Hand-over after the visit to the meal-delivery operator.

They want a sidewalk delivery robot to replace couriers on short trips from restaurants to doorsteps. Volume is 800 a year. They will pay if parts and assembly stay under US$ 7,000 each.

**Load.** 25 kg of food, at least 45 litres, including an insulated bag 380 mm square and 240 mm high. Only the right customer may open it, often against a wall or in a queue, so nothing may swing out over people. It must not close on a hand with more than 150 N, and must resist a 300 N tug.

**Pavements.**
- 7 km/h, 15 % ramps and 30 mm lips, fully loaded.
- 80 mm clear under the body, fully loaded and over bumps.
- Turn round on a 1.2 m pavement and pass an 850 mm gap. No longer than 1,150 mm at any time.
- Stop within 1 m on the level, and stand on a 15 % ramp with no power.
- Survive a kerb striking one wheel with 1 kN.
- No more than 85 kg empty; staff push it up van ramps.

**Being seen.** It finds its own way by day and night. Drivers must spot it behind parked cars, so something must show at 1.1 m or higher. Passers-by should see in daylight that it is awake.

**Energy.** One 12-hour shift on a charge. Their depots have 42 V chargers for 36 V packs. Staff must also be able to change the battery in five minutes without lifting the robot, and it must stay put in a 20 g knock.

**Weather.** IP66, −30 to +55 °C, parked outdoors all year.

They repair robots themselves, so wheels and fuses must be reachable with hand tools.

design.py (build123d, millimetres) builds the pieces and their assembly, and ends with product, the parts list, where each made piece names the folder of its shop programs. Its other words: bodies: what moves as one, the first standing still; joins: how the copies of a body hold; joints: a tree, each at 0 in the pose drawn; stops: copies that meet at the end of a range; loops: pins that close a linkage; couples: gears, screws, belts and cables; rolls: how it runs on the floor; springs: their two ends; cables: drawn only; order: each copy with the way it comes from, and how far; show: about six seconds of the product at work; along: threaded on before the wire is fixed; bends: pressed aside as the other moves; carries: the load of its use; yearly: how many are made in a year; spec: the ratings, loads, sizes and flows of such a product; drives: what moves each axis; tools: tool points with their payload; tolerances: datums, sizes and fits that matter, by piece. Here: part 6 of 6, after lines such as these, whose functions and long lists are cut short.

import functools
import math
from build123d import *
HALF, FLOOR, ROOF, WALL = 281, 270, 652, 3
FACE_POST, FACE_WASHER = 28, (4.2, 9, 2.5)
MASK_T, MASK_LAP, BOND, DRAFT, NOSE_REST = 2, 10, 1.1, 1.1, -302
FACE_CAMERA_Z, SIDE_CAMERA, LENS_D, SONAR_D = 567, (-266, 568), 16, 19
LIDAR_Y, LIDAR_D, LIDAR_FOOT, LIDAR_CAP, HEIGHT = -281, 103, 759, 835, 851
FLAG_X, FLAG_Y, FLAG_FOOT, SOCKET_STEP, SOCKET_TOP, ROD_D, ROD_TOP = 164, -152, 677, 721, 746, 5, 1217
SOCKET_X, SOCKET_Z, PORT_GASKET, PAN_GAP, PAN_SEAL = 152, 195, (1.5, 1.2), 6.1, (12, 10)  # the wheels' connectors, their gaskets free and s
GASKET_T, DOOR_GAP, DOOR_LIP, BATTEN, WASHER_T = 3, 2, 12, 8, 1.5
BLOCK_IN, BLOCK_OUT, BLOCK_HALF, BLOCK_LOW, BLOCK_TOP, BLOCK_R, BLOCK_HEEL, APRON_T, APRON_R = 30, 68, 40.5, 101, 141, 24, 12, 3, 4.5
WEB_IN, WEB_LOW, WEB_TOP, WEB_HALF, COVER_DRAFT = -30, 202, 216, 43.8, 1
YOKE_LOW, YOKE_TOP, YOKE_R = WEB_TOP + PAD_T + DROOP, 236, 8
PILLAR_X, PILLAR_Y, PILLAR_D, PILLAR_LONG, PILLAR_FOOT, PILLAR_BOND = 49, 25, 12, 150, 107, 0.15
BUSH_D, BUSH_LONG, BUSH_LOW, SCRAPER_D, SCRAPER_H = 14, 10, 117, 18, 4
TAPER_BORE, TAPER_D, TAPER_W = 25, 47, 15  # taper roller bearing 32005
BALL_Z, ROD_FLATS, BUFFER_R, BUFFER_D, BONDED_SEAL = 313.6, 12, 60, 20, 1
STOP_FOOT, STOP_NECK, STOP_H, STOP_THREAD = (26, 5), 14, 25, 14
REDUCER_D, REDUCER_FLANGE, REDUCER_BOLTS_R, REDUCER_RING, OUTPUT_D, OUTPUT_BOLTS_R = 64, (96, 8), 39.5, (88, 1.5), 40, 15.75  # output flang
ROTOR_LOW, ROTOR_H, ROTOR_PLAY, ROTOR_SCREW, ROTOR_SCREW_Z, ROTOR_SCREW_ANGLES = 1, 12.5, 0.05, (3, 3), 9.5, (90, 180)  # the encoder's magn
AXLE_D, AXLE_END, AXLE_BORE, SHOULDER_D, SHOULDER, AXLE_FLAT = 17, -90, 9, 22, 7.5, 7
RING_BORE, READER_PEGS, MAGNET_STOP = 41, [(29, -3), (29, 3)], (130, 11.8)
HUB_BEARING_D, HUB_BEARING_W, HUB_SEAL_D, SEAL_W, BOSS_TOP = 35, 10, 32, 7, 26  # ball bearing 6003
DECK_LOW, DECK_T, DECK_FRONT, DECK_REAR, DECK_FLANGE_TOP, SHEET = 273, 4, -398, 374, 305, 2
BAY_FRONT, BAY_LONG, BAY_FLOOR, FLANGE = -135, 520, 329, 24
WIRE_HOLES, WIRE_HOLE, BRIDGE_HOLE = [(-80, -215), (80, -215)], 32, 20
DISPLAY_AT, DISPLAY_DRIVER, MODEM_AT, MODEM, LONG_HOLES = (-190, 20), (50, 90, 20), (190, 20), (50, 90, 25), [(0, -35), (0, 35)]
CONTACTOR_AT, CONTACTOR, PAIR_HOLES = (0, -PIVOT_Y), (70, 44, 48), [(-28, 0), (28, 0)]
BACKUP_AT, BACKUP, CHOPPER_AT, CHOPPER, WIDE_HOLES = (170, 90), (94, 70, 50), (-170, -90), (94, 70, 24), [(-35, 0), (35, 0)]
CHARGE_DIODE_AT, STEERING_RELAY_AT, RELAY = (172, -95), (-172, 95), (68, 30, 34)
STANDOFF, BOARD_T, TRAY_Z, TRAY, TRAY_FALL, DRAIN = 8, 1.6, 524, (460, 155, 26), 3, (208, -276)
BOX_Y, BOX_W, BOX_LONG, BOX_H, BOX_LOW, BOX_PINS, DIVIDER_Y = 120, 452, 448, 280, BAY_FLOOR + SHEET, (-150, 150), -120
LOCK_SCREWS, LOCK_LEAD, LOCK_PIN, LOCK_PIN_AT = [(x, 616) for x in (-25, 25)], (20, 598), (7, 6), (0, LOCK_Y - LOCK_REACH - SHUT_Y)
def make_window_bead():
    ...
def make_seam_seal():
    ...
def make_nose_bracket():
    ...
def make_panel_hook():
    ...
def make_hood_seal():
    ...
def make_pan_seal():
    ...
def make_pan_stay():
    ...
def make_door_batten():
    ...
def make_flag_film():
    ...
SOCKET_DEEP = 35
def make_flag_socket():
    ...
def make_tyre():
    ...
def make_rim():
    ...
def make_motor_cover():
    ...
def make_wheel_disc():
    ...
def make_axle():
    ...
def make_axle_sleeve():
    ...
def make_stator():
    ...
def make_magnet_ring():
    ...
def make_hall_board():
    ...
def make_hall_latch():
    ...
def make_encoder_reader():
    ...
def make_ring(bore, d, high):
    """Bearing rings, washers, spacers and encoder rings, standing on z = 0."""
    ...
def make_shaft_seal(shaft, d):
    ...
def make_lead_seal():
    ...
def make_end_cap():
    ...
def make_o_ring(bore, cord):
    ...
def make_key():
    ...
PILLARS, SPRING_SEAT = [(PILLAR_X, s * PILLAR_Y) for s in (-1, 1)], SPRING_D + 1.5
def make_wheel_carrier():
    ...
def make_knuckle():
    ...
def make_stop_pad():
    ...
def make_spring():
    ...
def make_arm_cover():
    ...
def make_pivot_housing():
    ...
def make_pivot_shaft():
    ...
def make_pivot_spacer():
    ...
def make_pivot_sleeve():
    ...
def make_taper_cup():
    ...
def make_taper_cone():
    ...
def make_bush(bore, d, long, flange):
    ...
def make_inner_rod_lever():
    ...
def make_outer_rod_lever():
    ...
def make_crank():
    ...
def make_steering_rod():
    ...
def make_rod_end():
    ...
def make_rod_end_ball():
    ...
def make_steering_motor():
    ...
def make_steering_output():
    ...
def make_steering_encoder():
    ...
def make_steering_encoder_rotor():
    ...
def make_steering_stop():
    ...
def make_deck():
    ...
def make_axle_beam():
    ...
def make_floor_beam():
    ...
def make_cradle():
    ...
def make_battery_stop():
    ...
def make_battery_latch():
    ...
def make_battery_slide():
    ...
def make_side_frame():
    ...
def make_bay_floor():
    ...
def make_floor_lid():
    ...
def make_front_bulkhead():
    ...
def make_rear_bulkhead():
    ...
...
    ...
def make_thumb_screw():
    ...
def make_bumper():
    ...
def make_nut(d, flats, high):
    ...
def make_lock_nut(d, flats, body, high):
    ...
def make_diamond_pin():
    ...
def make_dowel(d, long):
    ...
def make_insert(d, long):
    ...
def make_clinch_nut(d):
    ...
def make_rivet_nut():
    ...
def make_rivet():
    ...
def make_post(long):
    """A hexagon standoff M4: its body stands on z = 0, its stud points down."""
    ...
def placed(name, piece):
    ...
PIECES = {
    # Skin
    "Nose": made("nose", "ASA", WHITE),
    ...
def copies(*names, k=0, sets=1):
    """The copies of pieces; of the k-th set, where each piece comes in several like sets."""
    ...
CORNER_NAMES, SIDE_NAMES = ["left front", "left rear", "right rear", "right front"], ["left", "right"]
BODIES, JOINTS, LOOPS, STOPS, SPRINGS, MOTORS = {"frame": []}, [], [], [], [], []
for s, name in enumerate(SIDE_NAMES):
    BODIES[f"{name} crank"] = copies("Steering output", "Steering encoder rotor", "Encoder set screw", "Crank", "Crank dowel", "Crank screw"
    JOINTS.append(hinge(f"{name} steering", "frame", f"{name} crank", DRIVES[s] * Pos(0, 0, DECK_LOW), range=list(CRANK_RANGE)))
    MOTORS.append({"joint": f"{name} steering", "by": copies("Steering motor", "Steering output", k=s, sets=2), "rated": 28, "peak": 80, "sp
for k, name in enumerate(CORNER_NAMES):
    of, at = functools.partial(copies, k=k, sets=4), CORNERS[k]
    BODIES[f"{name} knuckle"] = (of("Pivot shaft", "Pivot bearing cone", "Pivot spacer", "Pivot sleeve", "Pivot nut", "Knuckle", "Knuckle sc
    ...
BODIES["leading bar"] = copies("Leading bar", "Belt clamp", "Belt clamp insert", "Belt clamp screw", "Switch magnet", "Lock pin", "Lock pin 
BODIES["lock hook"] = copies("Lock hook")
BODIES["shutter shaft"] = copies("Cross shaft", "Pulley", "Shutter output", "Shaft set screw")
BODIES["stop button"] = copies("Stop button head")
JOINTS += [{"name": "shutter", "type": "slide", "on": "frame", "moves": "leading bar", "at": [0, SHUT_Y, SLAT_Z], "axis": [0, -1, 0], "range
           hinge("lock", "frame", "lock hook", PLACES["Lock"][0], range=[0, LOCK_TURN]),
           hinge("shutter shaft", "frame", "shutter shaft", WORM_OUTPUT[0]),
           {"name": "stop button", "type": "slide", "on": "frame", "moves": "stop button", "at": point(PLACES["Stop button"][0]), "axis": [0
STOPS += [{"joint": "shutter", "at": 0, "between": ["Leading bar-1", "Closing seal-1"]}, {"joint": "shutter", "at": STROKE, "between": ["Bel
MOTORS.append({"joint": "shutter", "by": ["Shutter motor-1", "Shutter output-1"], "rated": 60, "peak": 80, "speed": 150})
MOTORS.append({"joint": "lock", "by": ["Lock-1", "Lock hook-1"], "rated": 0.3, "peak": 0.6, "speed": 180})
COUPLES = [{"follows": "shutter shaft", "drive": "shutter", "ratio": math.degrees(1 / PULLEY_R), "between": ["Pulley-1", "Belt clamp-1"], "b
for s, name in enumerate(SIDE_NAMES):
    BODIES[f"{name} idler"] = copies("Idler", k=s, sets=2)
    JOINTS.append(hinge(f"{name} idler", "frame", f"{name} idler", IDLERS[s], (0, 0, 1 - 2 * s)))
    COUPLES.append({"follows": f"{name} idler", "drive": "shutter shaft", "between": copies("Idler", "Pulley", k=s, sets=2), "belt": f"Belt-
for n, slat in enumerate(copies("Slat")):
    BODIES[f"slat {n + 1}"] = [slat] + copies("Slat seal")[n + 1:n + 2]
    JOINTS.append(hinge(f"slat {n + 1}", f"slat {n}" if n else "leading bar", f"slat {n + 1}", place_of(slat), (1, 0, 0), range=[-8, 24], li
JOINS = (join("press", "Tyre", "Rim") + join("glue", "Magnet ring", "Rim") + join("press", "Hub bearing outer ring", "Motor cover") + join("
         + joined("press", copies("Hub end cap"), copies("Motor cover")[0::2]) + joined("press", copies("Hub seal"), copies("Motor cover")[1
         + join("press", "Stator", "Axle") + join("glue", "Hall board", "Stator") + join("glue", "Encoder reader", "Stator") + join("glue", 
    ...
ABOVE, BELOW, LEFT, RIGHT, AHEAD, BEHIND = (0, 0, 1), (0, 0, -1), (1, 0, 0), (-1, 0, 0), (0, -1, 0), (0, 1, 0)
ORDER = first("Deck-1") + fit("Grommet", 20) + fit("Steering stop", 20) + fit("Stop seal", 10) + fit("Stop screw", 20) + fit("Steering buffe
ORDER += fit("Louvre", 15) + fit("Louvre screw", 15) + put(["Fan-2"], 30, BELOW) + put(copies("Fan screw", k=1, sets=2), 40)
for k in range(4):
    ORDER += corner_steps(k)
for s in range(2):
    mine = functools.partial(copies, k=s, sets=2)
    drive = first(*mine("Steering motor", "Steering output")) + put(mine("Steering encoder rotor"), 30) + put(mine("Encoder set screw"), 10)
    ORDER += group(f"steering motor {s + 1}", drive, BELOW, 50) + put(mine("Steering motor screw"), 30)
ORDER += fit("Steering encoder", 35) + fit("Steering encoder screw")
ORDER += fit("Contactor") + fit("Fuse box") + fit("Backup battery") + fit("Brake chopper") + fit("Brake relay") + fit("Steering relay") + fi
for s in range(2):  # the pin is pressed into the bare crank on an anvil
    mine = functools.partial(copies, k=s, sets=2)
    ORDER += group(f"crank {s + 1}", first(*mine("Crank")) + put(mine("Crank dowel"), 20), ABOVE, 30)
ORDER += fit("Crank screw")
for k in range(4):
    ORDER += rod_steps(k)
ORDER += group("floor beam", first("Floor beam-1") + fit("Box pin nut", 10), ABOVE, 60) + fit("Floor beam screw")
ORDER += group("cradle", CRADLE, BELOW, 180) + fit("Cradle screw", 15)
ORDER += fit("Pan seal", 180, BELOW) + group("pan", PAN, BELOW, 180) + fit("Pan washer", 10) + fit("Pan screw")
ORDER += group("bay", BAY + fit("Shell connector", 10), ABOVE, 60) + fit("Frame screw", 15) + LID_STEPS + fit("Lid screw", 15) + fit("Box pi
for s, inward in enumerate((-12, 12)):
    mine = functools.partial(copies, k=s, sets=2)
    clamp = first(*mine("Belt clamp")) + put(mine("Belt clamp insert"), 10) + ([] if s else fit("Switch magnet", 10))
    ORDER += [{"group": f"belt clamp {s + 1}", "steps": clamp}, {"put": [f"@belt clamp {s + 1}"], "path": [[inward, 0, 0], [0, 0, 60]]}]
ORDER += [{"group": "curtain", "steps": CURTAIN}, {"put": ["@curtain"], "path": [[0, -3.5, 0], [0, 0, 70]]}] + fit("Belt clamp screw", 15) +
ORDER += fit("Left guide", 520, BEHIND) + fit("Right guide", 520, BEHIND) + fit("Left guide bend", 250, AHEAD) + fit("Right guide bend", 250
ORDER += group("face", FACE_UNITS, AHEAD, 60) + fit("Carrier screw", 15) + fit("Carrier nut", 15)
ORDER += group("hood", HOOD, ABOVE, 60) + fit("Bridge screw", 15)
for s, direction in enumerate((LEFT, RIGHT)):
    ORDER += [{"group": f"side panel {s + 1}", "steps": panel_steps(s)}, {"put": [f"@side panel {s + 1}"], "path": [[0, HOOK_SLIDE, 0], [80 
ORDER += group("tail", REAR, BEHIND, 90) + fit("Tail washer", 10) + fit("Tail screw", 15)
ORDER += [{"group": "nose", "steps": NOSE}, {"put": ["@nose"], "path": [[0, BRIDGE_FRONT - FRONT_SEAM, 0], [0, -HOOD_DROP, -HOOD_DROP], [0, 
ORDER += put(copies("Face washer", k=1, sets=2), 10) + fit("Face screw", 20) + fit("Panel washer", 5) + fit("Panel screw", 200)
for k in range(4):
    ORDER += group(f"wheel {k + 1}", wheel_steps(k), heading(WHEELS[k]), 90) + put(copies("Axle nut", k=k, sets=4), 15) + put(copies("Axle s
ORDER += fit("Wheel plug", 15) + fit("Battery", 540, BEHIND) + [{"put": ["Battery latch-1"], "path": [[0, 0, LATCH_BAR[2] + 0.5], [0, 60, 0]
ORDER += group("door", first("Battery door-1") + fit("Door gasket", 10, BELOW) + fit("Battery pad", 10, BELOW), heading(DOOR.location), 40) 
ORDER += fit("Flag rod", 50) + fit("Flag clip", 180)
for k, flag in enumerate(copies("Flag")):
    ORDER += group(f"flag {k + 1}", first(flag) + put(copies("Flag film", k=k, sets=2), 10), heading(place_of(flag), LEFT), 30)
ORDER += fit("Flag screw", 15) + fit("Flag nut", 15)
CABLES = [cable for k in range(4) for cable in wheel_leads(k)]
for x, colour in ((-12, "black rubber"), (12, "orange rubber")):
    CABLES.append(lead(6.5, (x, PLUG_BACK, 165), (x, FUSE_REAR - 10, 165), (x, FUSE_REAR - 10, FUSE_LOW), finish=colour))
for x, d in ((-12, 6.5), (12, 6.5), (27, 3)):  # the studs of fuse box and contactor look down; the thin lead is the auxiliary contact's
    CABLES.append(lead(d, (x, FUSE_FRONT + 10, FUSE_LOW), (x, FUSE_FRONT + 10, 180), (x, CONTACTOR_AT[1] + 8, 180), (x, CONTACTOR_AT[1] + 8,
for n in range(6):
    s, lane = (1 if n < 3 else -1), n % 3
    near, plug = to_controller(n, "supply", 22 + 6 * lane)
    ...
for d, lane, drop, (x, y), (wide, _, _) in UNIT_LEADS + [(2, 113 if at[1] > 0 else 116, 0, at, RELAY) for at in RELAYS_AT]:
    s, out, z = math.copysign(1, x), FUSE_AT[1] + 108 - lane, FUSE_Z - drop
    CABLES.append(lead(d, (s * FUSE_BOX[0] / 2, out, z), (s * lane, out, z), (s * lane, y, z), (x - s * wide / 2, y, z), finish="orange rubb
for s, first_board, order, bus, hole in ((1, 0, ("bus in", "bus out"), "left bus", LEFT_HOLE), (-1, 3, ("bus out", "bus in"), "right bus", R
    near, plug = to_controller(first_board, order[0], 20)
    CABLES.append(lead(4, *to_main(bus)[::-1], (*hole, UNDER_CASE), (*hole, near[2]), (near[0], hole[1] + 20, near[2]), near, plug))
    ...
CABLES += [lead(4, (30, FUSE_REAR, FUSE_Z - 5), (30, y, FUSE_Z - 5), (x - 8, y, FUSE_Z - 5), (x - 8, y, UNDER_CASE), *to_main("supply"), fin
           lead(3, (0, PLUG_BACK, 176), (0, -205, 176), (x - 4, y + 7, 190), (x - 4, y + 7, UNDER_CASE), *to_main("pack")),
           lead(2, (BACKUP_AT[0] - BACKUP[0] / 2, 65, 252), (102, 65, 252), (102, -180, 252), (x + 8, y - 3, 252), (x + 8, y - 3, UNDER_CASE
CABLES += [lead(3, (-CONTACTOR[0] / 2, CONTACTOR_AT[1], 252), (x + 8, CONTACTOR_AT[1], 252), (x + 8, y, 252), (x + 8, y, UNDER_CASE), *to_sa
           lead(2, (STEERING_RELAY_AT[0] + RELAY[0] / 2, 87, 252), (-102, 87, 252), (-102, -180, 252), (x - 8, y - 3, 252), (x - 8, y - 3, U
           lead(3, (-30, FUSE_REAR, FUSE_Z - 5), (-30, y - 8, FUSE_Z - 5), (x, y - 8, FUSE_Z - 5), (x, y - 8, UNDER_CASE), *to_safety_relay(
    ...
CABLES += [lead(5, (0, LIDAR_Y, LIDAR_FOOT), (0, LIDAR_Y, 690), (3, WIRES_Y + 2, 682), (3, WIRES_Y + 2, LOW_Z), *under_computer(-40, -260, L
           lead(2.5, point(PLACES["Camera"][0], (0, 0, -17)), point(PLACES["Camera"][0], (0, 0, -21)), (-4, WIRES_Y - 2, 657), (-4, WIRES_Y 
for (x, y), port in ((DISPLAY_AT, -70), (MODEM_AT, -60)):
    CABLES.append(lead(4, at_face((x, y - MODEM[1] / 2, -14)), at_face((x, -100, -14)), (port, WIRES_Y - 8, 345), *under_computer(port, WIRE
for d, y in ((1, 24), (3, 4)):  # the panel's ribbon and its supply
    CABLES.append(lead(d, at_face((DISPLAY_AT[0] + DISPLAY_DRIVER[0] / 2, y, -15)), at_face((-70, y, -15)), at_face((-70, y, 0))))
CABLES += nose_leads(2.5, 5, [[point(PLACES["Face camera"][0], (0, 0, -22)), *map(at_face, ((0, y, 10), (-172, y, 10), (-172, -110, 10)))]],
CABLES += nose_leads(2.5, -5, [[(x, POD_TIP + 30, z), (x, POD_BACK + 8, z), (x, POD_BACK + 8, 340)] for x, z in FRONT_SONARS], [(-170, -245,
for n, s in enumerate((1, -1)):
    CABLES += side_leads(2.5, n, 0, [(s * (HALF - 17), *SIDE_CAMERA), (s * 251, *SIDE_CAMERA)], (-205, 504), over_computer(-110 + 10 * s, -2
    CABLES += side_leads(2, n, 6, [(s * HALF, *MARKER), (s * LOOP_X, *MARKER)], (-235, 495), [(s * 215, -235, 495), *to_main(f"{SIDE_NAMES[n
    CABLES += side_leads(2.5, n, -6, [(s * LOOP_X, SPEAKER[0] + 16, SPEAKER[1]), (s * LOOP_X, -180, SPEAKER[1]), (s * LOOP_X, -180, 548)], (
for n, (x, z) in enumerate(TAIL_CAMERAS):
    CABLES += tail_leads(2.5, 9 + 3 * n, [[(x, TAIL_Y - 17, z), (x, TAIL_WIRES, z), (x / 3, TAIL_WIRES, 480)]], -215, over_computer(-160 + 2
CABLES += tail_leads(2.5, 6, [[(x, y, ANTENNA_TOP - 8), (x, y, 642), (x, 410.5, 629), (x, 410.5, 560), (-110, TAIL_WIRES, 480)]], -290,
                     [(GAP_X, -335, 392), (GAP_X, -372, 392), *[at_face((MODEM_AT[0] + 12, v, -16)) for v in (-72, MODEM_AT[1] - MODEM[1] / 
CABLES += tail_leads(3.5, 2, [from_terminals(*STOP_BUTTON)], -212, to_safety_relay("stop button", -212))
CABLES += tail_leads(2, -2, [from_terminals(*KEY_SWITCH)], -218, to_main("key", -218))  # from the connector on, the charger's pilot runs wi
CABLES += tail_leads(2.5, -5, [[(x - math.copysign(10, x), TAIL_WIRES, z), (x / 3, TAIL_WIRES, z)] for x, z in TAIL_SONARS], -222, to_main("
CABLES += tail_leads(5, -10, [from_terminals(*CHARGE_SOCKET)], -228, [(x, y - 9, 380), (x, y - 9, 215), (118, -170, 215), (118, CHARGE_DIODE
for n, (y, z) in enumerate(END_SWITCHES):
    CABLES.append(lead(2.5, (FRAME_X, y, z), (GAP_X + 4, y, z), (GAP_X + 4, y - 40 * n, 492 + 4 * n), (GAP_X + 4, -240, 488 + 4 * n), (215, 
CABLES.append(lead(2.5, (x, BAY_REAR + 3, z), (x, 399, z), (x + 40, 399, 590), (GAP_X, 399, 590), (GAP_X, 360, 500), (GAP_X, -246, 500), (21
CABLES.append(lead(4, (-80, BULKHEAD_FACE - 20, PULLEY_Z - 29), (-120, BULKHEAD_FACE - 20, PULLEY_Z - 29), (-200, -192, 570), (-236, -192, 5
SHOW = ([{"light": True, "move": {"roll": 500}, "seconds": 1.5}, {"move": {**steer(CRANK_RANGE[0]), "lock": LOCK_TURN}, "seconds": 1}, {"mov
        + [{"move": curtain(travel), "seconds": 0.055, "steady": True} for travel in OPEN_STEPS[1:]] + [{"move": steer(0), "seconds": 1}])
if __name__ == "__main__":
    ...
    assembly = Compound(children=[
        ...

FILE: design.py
        *placed("Flag film", make_flag_film()),  # Flag film
        *placed("Flag socket", make_flag_socket()),  # Flag socket
        *placed("Flag rod", make_ring(0, ROD_D, ROD_TOP - SOCKET_TOP + SOCKET_DEEP)),  # Flag rod
        *placed("Flag clip", make_flag_clip()),  # Flag clip
        *placed("Flag screw", make_screw(3, 8)),  # Flag screw
        *placed("Flag nut", make_lock_nut(3, 5.5, 2.4, 4)),  # Flag nut
        *placed("Flag socket screw", make_screw(5, 16)),  # Flag socket screw
        *placed("Panel screw", make_screw(4, 10)),  # Panel screw
        *placed("Panel washer", make_ring(4.2, 12, WASHER_T)),  # Panel washer
        *placed("Nose bracket", make_nose_bracket()),  # Nose bracket
        *placed("Panel hook", make_panel_hook()),  # Panel hook
        *placed("Window bead", make_window_bead()),  # Window bead
        *placed("Face nut", make_clinch_nut(4)),  # Face nut
        *placed("Face post", make_post(FACE_POST)),  # Face post
        *placed("Face washer", make_ring(*FACE_WASHER)),  # Face washer
        *placed("Face screw", make_screw(4, 16)),  # Face screw
        *placed("Seam seal", make_seam_seal()),  # Seam seal
        *placed("Pan seal", make_pan_seal()),  # Pan seal
        *placed("Hood seal", make_hood_seal()),  # Hood seal
        *placed("Collar seal", make_ring(LIDAR_D - 2, LIDAR_D + 4, 4)),  # Collar seal
        *placed("Door batten", make_door_batten()),  # Door batten
        *placed("Tail nut", make_clinch_nut(4)),  # Tail nut
        *placed("Tail post", make_post(30)),  # Tail post
        *placed("Tail screw", make_screw(4, 12)),  # Tail screw
        *placed("Tail washer", make_ring(4.2, 12, WASHER_T)),  # Tail washer
        *placed("Hood nut", make_nut(4, 7, 3.2)),  # Hood nut
        *placed("Hood post", make_post(60)),  # Hood post

        *placed("Hood screw", make_screw(4, 10)),  # Hood screw
        *placed("Pan nut", make_clinch_nut(4)),  # Pan nut
        *placed("Pan post", make_post(20)),  # Pan post
        *placed("Pan stay", make_pan_stay()),  # Pan stay
        *placed("Pan screw", make_screw(4, 12)),  # Pan screw
        *placed("Pan washer", make_ring(4.2, 12, WASHER_T)),  # Pan washer
        *placed("Wheel connector", make_wheel_connector()),  # Wheel connector
        *placed("Wheel plug", make_wheel_plug()),  # Wheel plug
        *placed("Connector nut", make_nut(16, 19, 2.8)),  # Connector nut
        *placed("Connector gasket", make_ring(16, 21, PORT_GASKET[0])),  # Connector gasket
        *placed("Vent", make_vent()),  # Vent
        *placed("Vent nut", make_nut(12, 15, 2.8)),  # Vent nut
        *placed("Vent gasket", make_ring(12, 17, PORT_GASKET[0])),  # Vent gasket
        *placed("Door nut", make_rivet_nut()),  # Door nut
        *placed("Door screw", make_screw(4, 12)),  # Door screw
        *placed("Tyre", make_tyre()),  # Tyre
        *placed("Rim", make_rim()),  # Rim
        *placed("Motor cover", make_motor_cover()),  # Motor cover
        *placed("Wheel disc", make_wheel_disc()),  # Wheel disc
        *placed("Axle", make_axle()),  # Axle
        *placed("Axle sleeve", make_axle_sleeve()),  # Axle sleeve
        *placed("Hall board", make_hall_board()),  # Hall board
        *placed("Hall latch", make_hall_latch()),  # Hall latch
        *placed("Stator", make_stator()),  # Stator
        *placed("Magnet ring", make_magnet_ring()),  # Magnet ring
        *placed("Encoder reader", make_encoder_reader()),  # Encoder reader
        *placed("Encoder ring", make_ring(RING_BORE + 0.05, 70, 1.5)),  # Encoder ring
        *placed("Stator key", make_key()),  # Stator key
        *placed("Hub bearing inner ring", make_ring(AXLE_D, 22.8, HUB_BEARING_W)),  # Hub bearing inner ring
        *placed("Hub bearing outer ring", make_ring(22.9, HUB_BEARING_D, HUB_BEARING_W)),  # Hub bearing outer ring
        *placed("Hub seal", make_shaft_seal(SHOULDER_D, HUB_SEAL_D)),  # Hub seal
        *placed("Hub end cap", make_end_cap()),  # Hub end cap
        *placed("Cover O-ring", make_o_ring(129, 1.5)),  # Cover O-ring
        *placed("Motor cover screw", make_screw(4, 12)),  # Motor cover screw
        *placed("Disc screw", make_countersunk_screw(8)),  # Disc screw
        *placed("Lead seal", make_lead_seal()),  # Lead seal
        *placed("Axle nut", make_nut(16, 24, 8)),  # Axle nut
        *placed("Axle set screw", make_set_screw(8, 16)),  # Axle set screw
        *placed("Earth screw", make_screw(4, 5)),  # Earth screw
        *placed("Wheel carrier", make_wheel_carrier()),  # Wheel carrier
        *placed("Knuckle", make_knuckle()),  # Knuckle
        *placed("Arm cover", make_arm_cover()),  # Arm cover
        *placed("Stop pad", make_stop_pad()),  # Stop pad
        *placed("Spring", make_spring()),  # Spring
        *placed("Pivot shaft", make_pivot_shaft()),  # Pivot shaft
        *placed("Pivot housing", make_pivot_housing()),  # Pivot housing
        *placed("Pivot spacer", make_pivot_spacer()),  # Pivot spacer
        *placed("Pivot sleeve", make_pivot_sleeve()),  # Pivot sleeve
        *placed("Pillar", make_dowel(PILLAR_D, PILLAR_LONG)),  # Pillar
        *placed("Pillar screw", make_set_screw(6, 10)),  # Pillar screw
        *placed("Pillar bush", make_ring(PILLAR_D + 0.06, BUSH_D, BUSH_LONG)),  # Pillar bush
        *placed("Pillar scraper", make_ring(PILLAR_D, SCRAPER_D, SCRAPER_H)),  # Pillar scraper
        *placed("Knuckle screw", make_screw(6, 16, (10, 6))),  # Knuckle screw
        *placed("Arm cover screw", make_screw(4, 10)),  # Arm cover screw
        *placed("Pivot bearing cup", make_taper_cup()),  # Pivot bearing cup
        *placed("Pivot bearing cone", make_taper_cone()),  # Pivot bearing cone
        *placed("Pivot seal", make_shaft_seal(30, TAPER_D)),  # Pivot seal
        *placed("Housing screw", make_screw(6, 20)),  # Housing screw
        *placed("Pivot nut", make_lock_nut(16, 24, 10.5, 16)),  # Pivot nut
        *placed("Inner rod lever", make_inner_rod_lever()),  # Inner rod lever
        *placed("Outer rod lever", make_outer_rod_lever()),  # Outer rod lever
        *placed("Crank", make_crank()),  # Crank
        *placed("Steering rod", make_steering_rod()),  # Steering rod
        *placed("Steering motor", make_steering_motor()),  # Steering motor
        *placed("Steering output", make_steering_output()),  # Steering output
        *placed("Steering motor screw", make_screw(5, 10)),  # Steering motor screw
        *placed("Steering O-ring", make_o_ring(*REDUCER_RING)),  # Steering O-ring
        *placed("Steering encoder", make_steering_encoder()),  # Steering encoder
        *placed("Steering encoder rotor", make_steering_encoder_rotor()),  # Steering encoder rotor
        *placed("Encoder set screw", make_set_screw(*ROTOR_SCREW)),  # Encoder set screw
        *placed("Steering encoder screw", make_screw(4, 12)),  # Steering encoder screw
        *placed("Crank dowel", make_diamond_pin()),  # Crank dowel
        *placed("Crank screw", make_screw(5, 25, (8.5, 5))),  # Crank screw
        *placed("Steering stop", make_steering_stop()),  # Steering stop
        *placed("Steering buffer", make_ring(STOP_NECK - 0.5, BUFFER_D, STOP_H - STOP_FOOT[1])),  # Steering buffer
        *placed("Stop screw", make_screw(8, 16)),  # Stop screw
        *placed("Stop seal", make_ring(8.7, 14, BONDED_SEAL)),  # Stop seal
        *placed("Rod end", make_rod_end()),  # Rod end
        *placed("Rod end ball", make_rod_end_ball()),  # Rod end ball
        *placed("Rod nut", make_nut(8, 13, 4)),  # Rod nut
        *placed("Left-hand rod end", make_rod_end()),  # Left-hand rod end
        *placed("Left-hand rod end ball", make_rod_end_ball()),  # Left-hand rod end ball
        *placed("Left-hand rod nut", make_nut(8, 13, 4)),  # Left-hand rod nut
        *placed("Ball washer", make_ring(8.4, 16, 1.6)),  # Ball washer
        *placed("Ball screw", make_screw(8, 25)),  # Ball screw
        *placed("Deck", make_deck()),  # Deck
        *placed("Axle beam", make_axle_beam()),  # Axle beam
        *placed("Floor beam", make_floor_beam()),  # Floor beam
        *placed("Cradle", make_cradle()),  # Cradle
        *placed("Side frame", make_side_frame()),  # Side frame
        *placed("Bay floor", make_bay_floor()),  # Bay floor
        *placed("Floor lid", make_floor_lid()),  # Floor lid
        *placed("Front bulkhead", make_front_bulkhead()),  # Front bulkhead
        *placed("Rear bulkhead", make_rear_bulkhead()),  # Rear bulkhead
        *placed("Face carrier", make_face_carrier()),  # Face carrier
        *placed("Drain tray", make_drain_tray()),  # Drain tray
        *placed("Lidar bridge", make_lidar_bridge()),  # Lidar bridge
        *placed("Lidar post", make_lidar_post()),  # Lidar post
        *placed("Bridge rib", make_bridge_rib()),  # Bridge rib
        *placed("Cargo box", make_cargo_box()),  # Cargo box
        *placed("Divider", make_divider()),  # Divider
        *placed("Cradle screw", make_screw(4, 8)),  # Cradle screw
        *placed("Frame screw", make_screw(4, 8)),  # Frame screw
        *placed("Floor beam screw", make_screw(4, 8)),  # Floor beam screw
        *placed("Bridge screw", make_screw(4, 8)),  # Bridge screw
        *placed("Frame rivet", make_rivet()),  # Frame rivet
        *placed("Carrier nut", make_lock_nut(4, 7, 3.2, 5)),  # Carrier nut
        *placed("Carrier screw", make_screw(4, 12)),  # Carrier screw
        *placed("Tray seal", make_tray_seal()),  # Tray seal
        *placed("Tray screw", make_screw(4, 16)),  # Tray screw
        *placed("Tray washer", make_ring(4.2, 12, WASHER_T)),  # Tray washer
        *placed("Tray nut", make_lock_nut(4, 7, 3.2, 5)),  # Tray nut
        *placed("Bridge nut", make_clinch_nut(4)),  # Bridge nut
        *placed("Box pin nut", make_clinch_nut(6)),  # Box pin nut
        *placed("Box pin washer", make_ring(6.4, 12, 1.6)),  # Box pin washer
        *placed("Box pin", make_screw(6, 10, (10, 6))),  # Box pin
        *placed("Lid nut", make_clinch_nut(4)),  # Lid nut
        *placed("Lid screw", make_screw(4, 8)),  # Lid screw
        *placed("Drain pipe", make_ring(8, 10, DRAIN_TOP - FLOOR)),  # Drain pipe
        *placed("Bridge grommet", make_grommet(BRIDGE_HOLE, 15, SHEET)),  # Bridge grommet
        *placed("Grommet", make_grommet(WIRE_HOLE, 26, DECK_T, 2)),  # Grommet
        *placed("Slat", make_slat()),  # Slat
        *placed("Slat seal", make_slat_seal()),  # Slat seal
        *placed("Leading bar", make_leading_bar()),  # Leading bar
        *placed("Left guide", make_left_guide()),  # Left guide
        *placed("Right guide", make_right_guide()),  # Right guide
        *placed("Left guide bend", make_left_guide_bend()),  # Left guide bend
        *placed("Right guide bend", make_right_guide_bend()),  # Right guide bend
        *placed("Battery slide", make_battery_slide()),  # Battery slide
        *placed("Belt clamp", make_belt_clamp()),  # Belt clamp
        *placed("Closing seal", make_closing_seal()),  # Closing seal
        *placed("Wiper", make_wiper()),  # Wiper
        *placed("Cross shaft", make_cross_shaft()),  # Cross shaft
        *placed("Guide screw", make_screw(2.9, 9.5, (5.5, 2.4))),  # Guide screw
        *placed("Belt clamp screw", make_countersunk_screw(10)),  # Belt clamp screw
        *placed("Belt clamp insert", make_insert(3, 4)),  # Belt clamp insert
        *placed("Switch magnet", make_ring(0, 6, 3)),  # Switch magnet
        *placed("End switch", make_end_switch()),  # End switch
        *placed("Belt", make_belt()),  # Belt
        *placed("Pulley", make_pulley()),  # Pulley
        *placed("Idler", make_idler()),  # Idler
        *placed("Idler race", make_idler_race()),  # Idler race
        *placed("Idler screw", make_screw(5, 20)),  # Idler screw
        *placed("Idler nut", make_lock_nut(5, 8, 4.7, 6.2)),  # Idler nut
        *placed("Shaft set screw", make_set_screw(4, 5)),  # Shaft set screw
        *placed("Shaft bush", make_bush(8.06, 10, 5.5, 15)),  # Shaft bush
        *placed("Shutter motor", make_shutter_motor()),  # Shutter motor
        *placed("Shutter output", make_shutter_output()),  # Shutter output
        *placed("Shutter motor screw", make_screw(4, 8)),  # Shutter motor screw
        *placed("Lock", make_lock()),  # Lock
        *placed("Lock hook", make_lock_hook()),  # Lock hook
        *placed("Lock rail", make_lock_rail()),  # Lock rail
        *placed("Lock screw", make_screw(4, 10)),  # Lock screw
        *placed("Lock pin", make_shoulder_screw(5, 7, LOCK_PIN, (11, 2.7))),  # Lock pin
        *placed("Lock pin washer", make_ring(5.3, 10, 1)),  # Lock pin washer
        *placed("Motor controller", make_motor_controller()),  # Motor controller
        *placed("Main board", make_main_board()),  # Main board
        *placed("Controller standoff", make_ring(3, 4.2, STANDOFF)),  # Controller standoff
        *placed("Controller screw", make_screw(3, 8)),  # Controller screw
        *placed("Main board screw", make_screw(3, 8)),  # Main board screw
        *placed("Control case", make_control_case()),  # Control case
        *placed("Case lid", make_case_lid()),  # Case lid
        *placed("Case gasket", make_case_gasket()),  # Case gasket
        *placed("Case screw", make_screw(4, 16)),  # Case screw
        *placed("Case grommet", make_grommet(WIRE_HOLE, 26, WALL, 2)),  # Case grommet
        *placed("Safety relay screw", make_screw(4, 10)),  # Safety relay screw
        *placed("Battery", make_battery()),  # Battery
        *placed("Battery plug", make_battery_plug()),  # Battery plug
        *placed("Battery plug pin", make_dowel(POLE_D, POLE_LONG)),  # Battery plug pin
        *placed("Slide screw", make_screw(2.9, 9.5, (5.5, 2.4))),  # Slide screw
        *placed("Plug screw", make_shoulder_screw(4, 8, (5, 6), (9, 4))),  # Plug screw
        *placed("Plug bush", make_grommet(8, 5, SHEET)),  # Plug bush
        *placed("Battery stop", make_battery_stop()),  # Battery stop
        *placed("Battery stop screw", make_screw(5, 12)),  # Battery stop screw
        *placed("Battery bumper", make_bumper()),  # Battery bumper
        *placed("Battery latch", make_battery_latch()),  # Battery latch
        *placed("Thumb screw", make_thumb_screw()),  # Thumb screw
        *placed("Computer", make_computer()),  # Computer
        *placed("Modem", make_case(*MODEM, LONG_HOLES)),  # Modem
        *placed("Modem screw", make_screw(4, 8)),  # Modem screw
        *placed("Computer screw", make_screw(4, 8)),  # Computer screw
        *placed("Contactor", make_case(*CONTACTOR, PAIR_HOLES)),  # Contactor
        *placed("Fuse box", make_fuse_box()),  # Fuse box
        *placed("Backup battery", make_case(*BACKUP, WIDE_HOLES)),  # Backup battery
        *placed("Brake chopper", make_case(*CHOPPER, WIDE_HOLES)),  # Brake chopper
        *placed("Brake relay", make_case(*RELAY, PAIR_HOLES)),  # Brake relay
        *placed("Steering relay", make_case(*RELAY, PAIR_HOLES)),  # Steering relay
        *placed("Charge diode", make_case(*RELAY, PAIR_HOLES)),  # Charge diode
        *placed("Safety relay", make_safety_relay()),  # Safety relay
        *placed("Fan", make_fan()),  # Fan
        *placed("Fan screw", make_screw(4, 35)),  # Fan screw
        *placed("Louvre", make_louvre()),  # Louvre
        *placed("Louvre screw", make_screw(4, 10)),  # Louvre screw
        *placed("Display driver", make_case(*DISPLAY_DRIVER, LONG_HOLES)),  # Display driver
        *placed("Display driver screw", make_screw(4, 8)),  # Display driver screw
        *placed("Shell connector", make_shell_connector()),  # Shell connector
        *placed("Key switch", make_key_switch()),  # Key switch
        *placed("Charge socket", make_charge_socket()),  # Charge socket
        *placed("Tail fitting nut", make_nut(16, 19, 2.5)),  # Tail fitting nut
        *placed("Terminal cap", make_terminal_cap()),  # Terminal cap
        *placed("Deck washer", make_ring(4.2, 12, WASHER_T)),  # Deck washer
        *placed("Unit screw", make_screw(4, 12)),  # Unit screw
        *placed("Contactor screw", make_screw(4, 16)),  # Contactor screw
        *placed("Eye", make_eye()),  # Eye
        *placed("Pixel panel", make_pixel_panel()),  # Pixel panel
        *placed("Pixel panel screw", make_screw(3, 8)),  # Pixel panel screw
        *placed("Face camera", make_face_camera()),  # Face camera
        *placed("Bezel tape", make_ring(LENS_D + 1, 29, BOND)),  # Bezel tape
        *placed("Camera", make_sensor(LENS_D, 5, 12)),  # Camera
        *placed("Sonar", make_sensor(SONAR_D, 20, 10)),  # Sonar
        *placed("Marker lamp", make_marker_lamp()),  # Marker lamp
        *placed("Speaker", make_speaker()),  # Speaker
        *placed("Antenna", make_antenna()),  # Antenna
        *placed("Stop button", make_stop_button()),  # Stop button
        *placed("Stop button head", make_stop_head()),  # Stop button head
        *placed("Stop button nut", make_nut(16, 19, 2.5)),  # Stop button nut
        *placed("Lidar", make_lidar()),  # Lidar
        *placed("Lidar cap", make_lidar_cap()),  # Lidar cap
        *placed("Lidar screw", make_screw(4, 10)),  # Lidar screw
        *placed("Lidar post screw", make_screw(4, 6)),  # Lidar post screw
    ])

product = {
    "name": "Sidewalk delivery robot",
    "yearly": 800,
    "pieces": PIECES,
    "bodies": BODIES,
    "joins": JOINS,
    "joints": JOINTS,
    "stops": STOPS,
    "loops": LOOPS,
    "couples": COUPLES,
    "springs": SPRINGS,
    "bends": [list(pair) for pair in zip(copies("Slat seal"), copies("Slat"))] + [["Closing seal-1", "Leading bar-1"]],
    "drives": MOTORS,
    "rolls": {"along": list(AHEAD), "wheels": [[f"{name} wheel", f"Tyre-{k + 1}"] for k, name in enumerate(CORNER_NAMES)]},
    "tools": [{"on": "Cargo box-1", "at": [0, BOX_Y, BAY_FLOOR + 100], "payload_kg": 25}],
    "carries": [{"on": ["Cargo box-1"], "newtons": 245}],
    "cables": CABLES,
    "order": ORDER,
    "show": SHOW,
    # The carrier's bores are reamed in line. The pillars are bonded in the knuckle while they stand in their bushes, so the bond's 0.15 takes up what the two pitches differ.
    "tolerances": {name: {"general": "ISO 2768-mK", "datums": [[BLOCK_IN + 2, 0, z], [*PILLARS[0], z - 6]], "features": [{"at": [*at, z - 6], "size": "H7", "position": 0.04} for at in PILLARS]}
                   for name, z in (("Wheel carrier", YOKE_TOP), ("Knuckle", WEB_TOP))},
    # Pan, control case, wheels and pivots have seals against the rating's water jets, and the roof against rain. The shell is aired and drains; all else in it is a sealed unit.
    "spec": {"size": [915, 659, None], "grams": 66000, "volts": 36, "watts": 95, "run_hours": 12, "ip": 66, "use": "vehicle, outdoor", "celsius": [-30, 55], "ambient": 55,
             "hot": {"Battery-1": 40, "Backup battery-1": 40}},  # foils between the cells, which warm them in frost
}
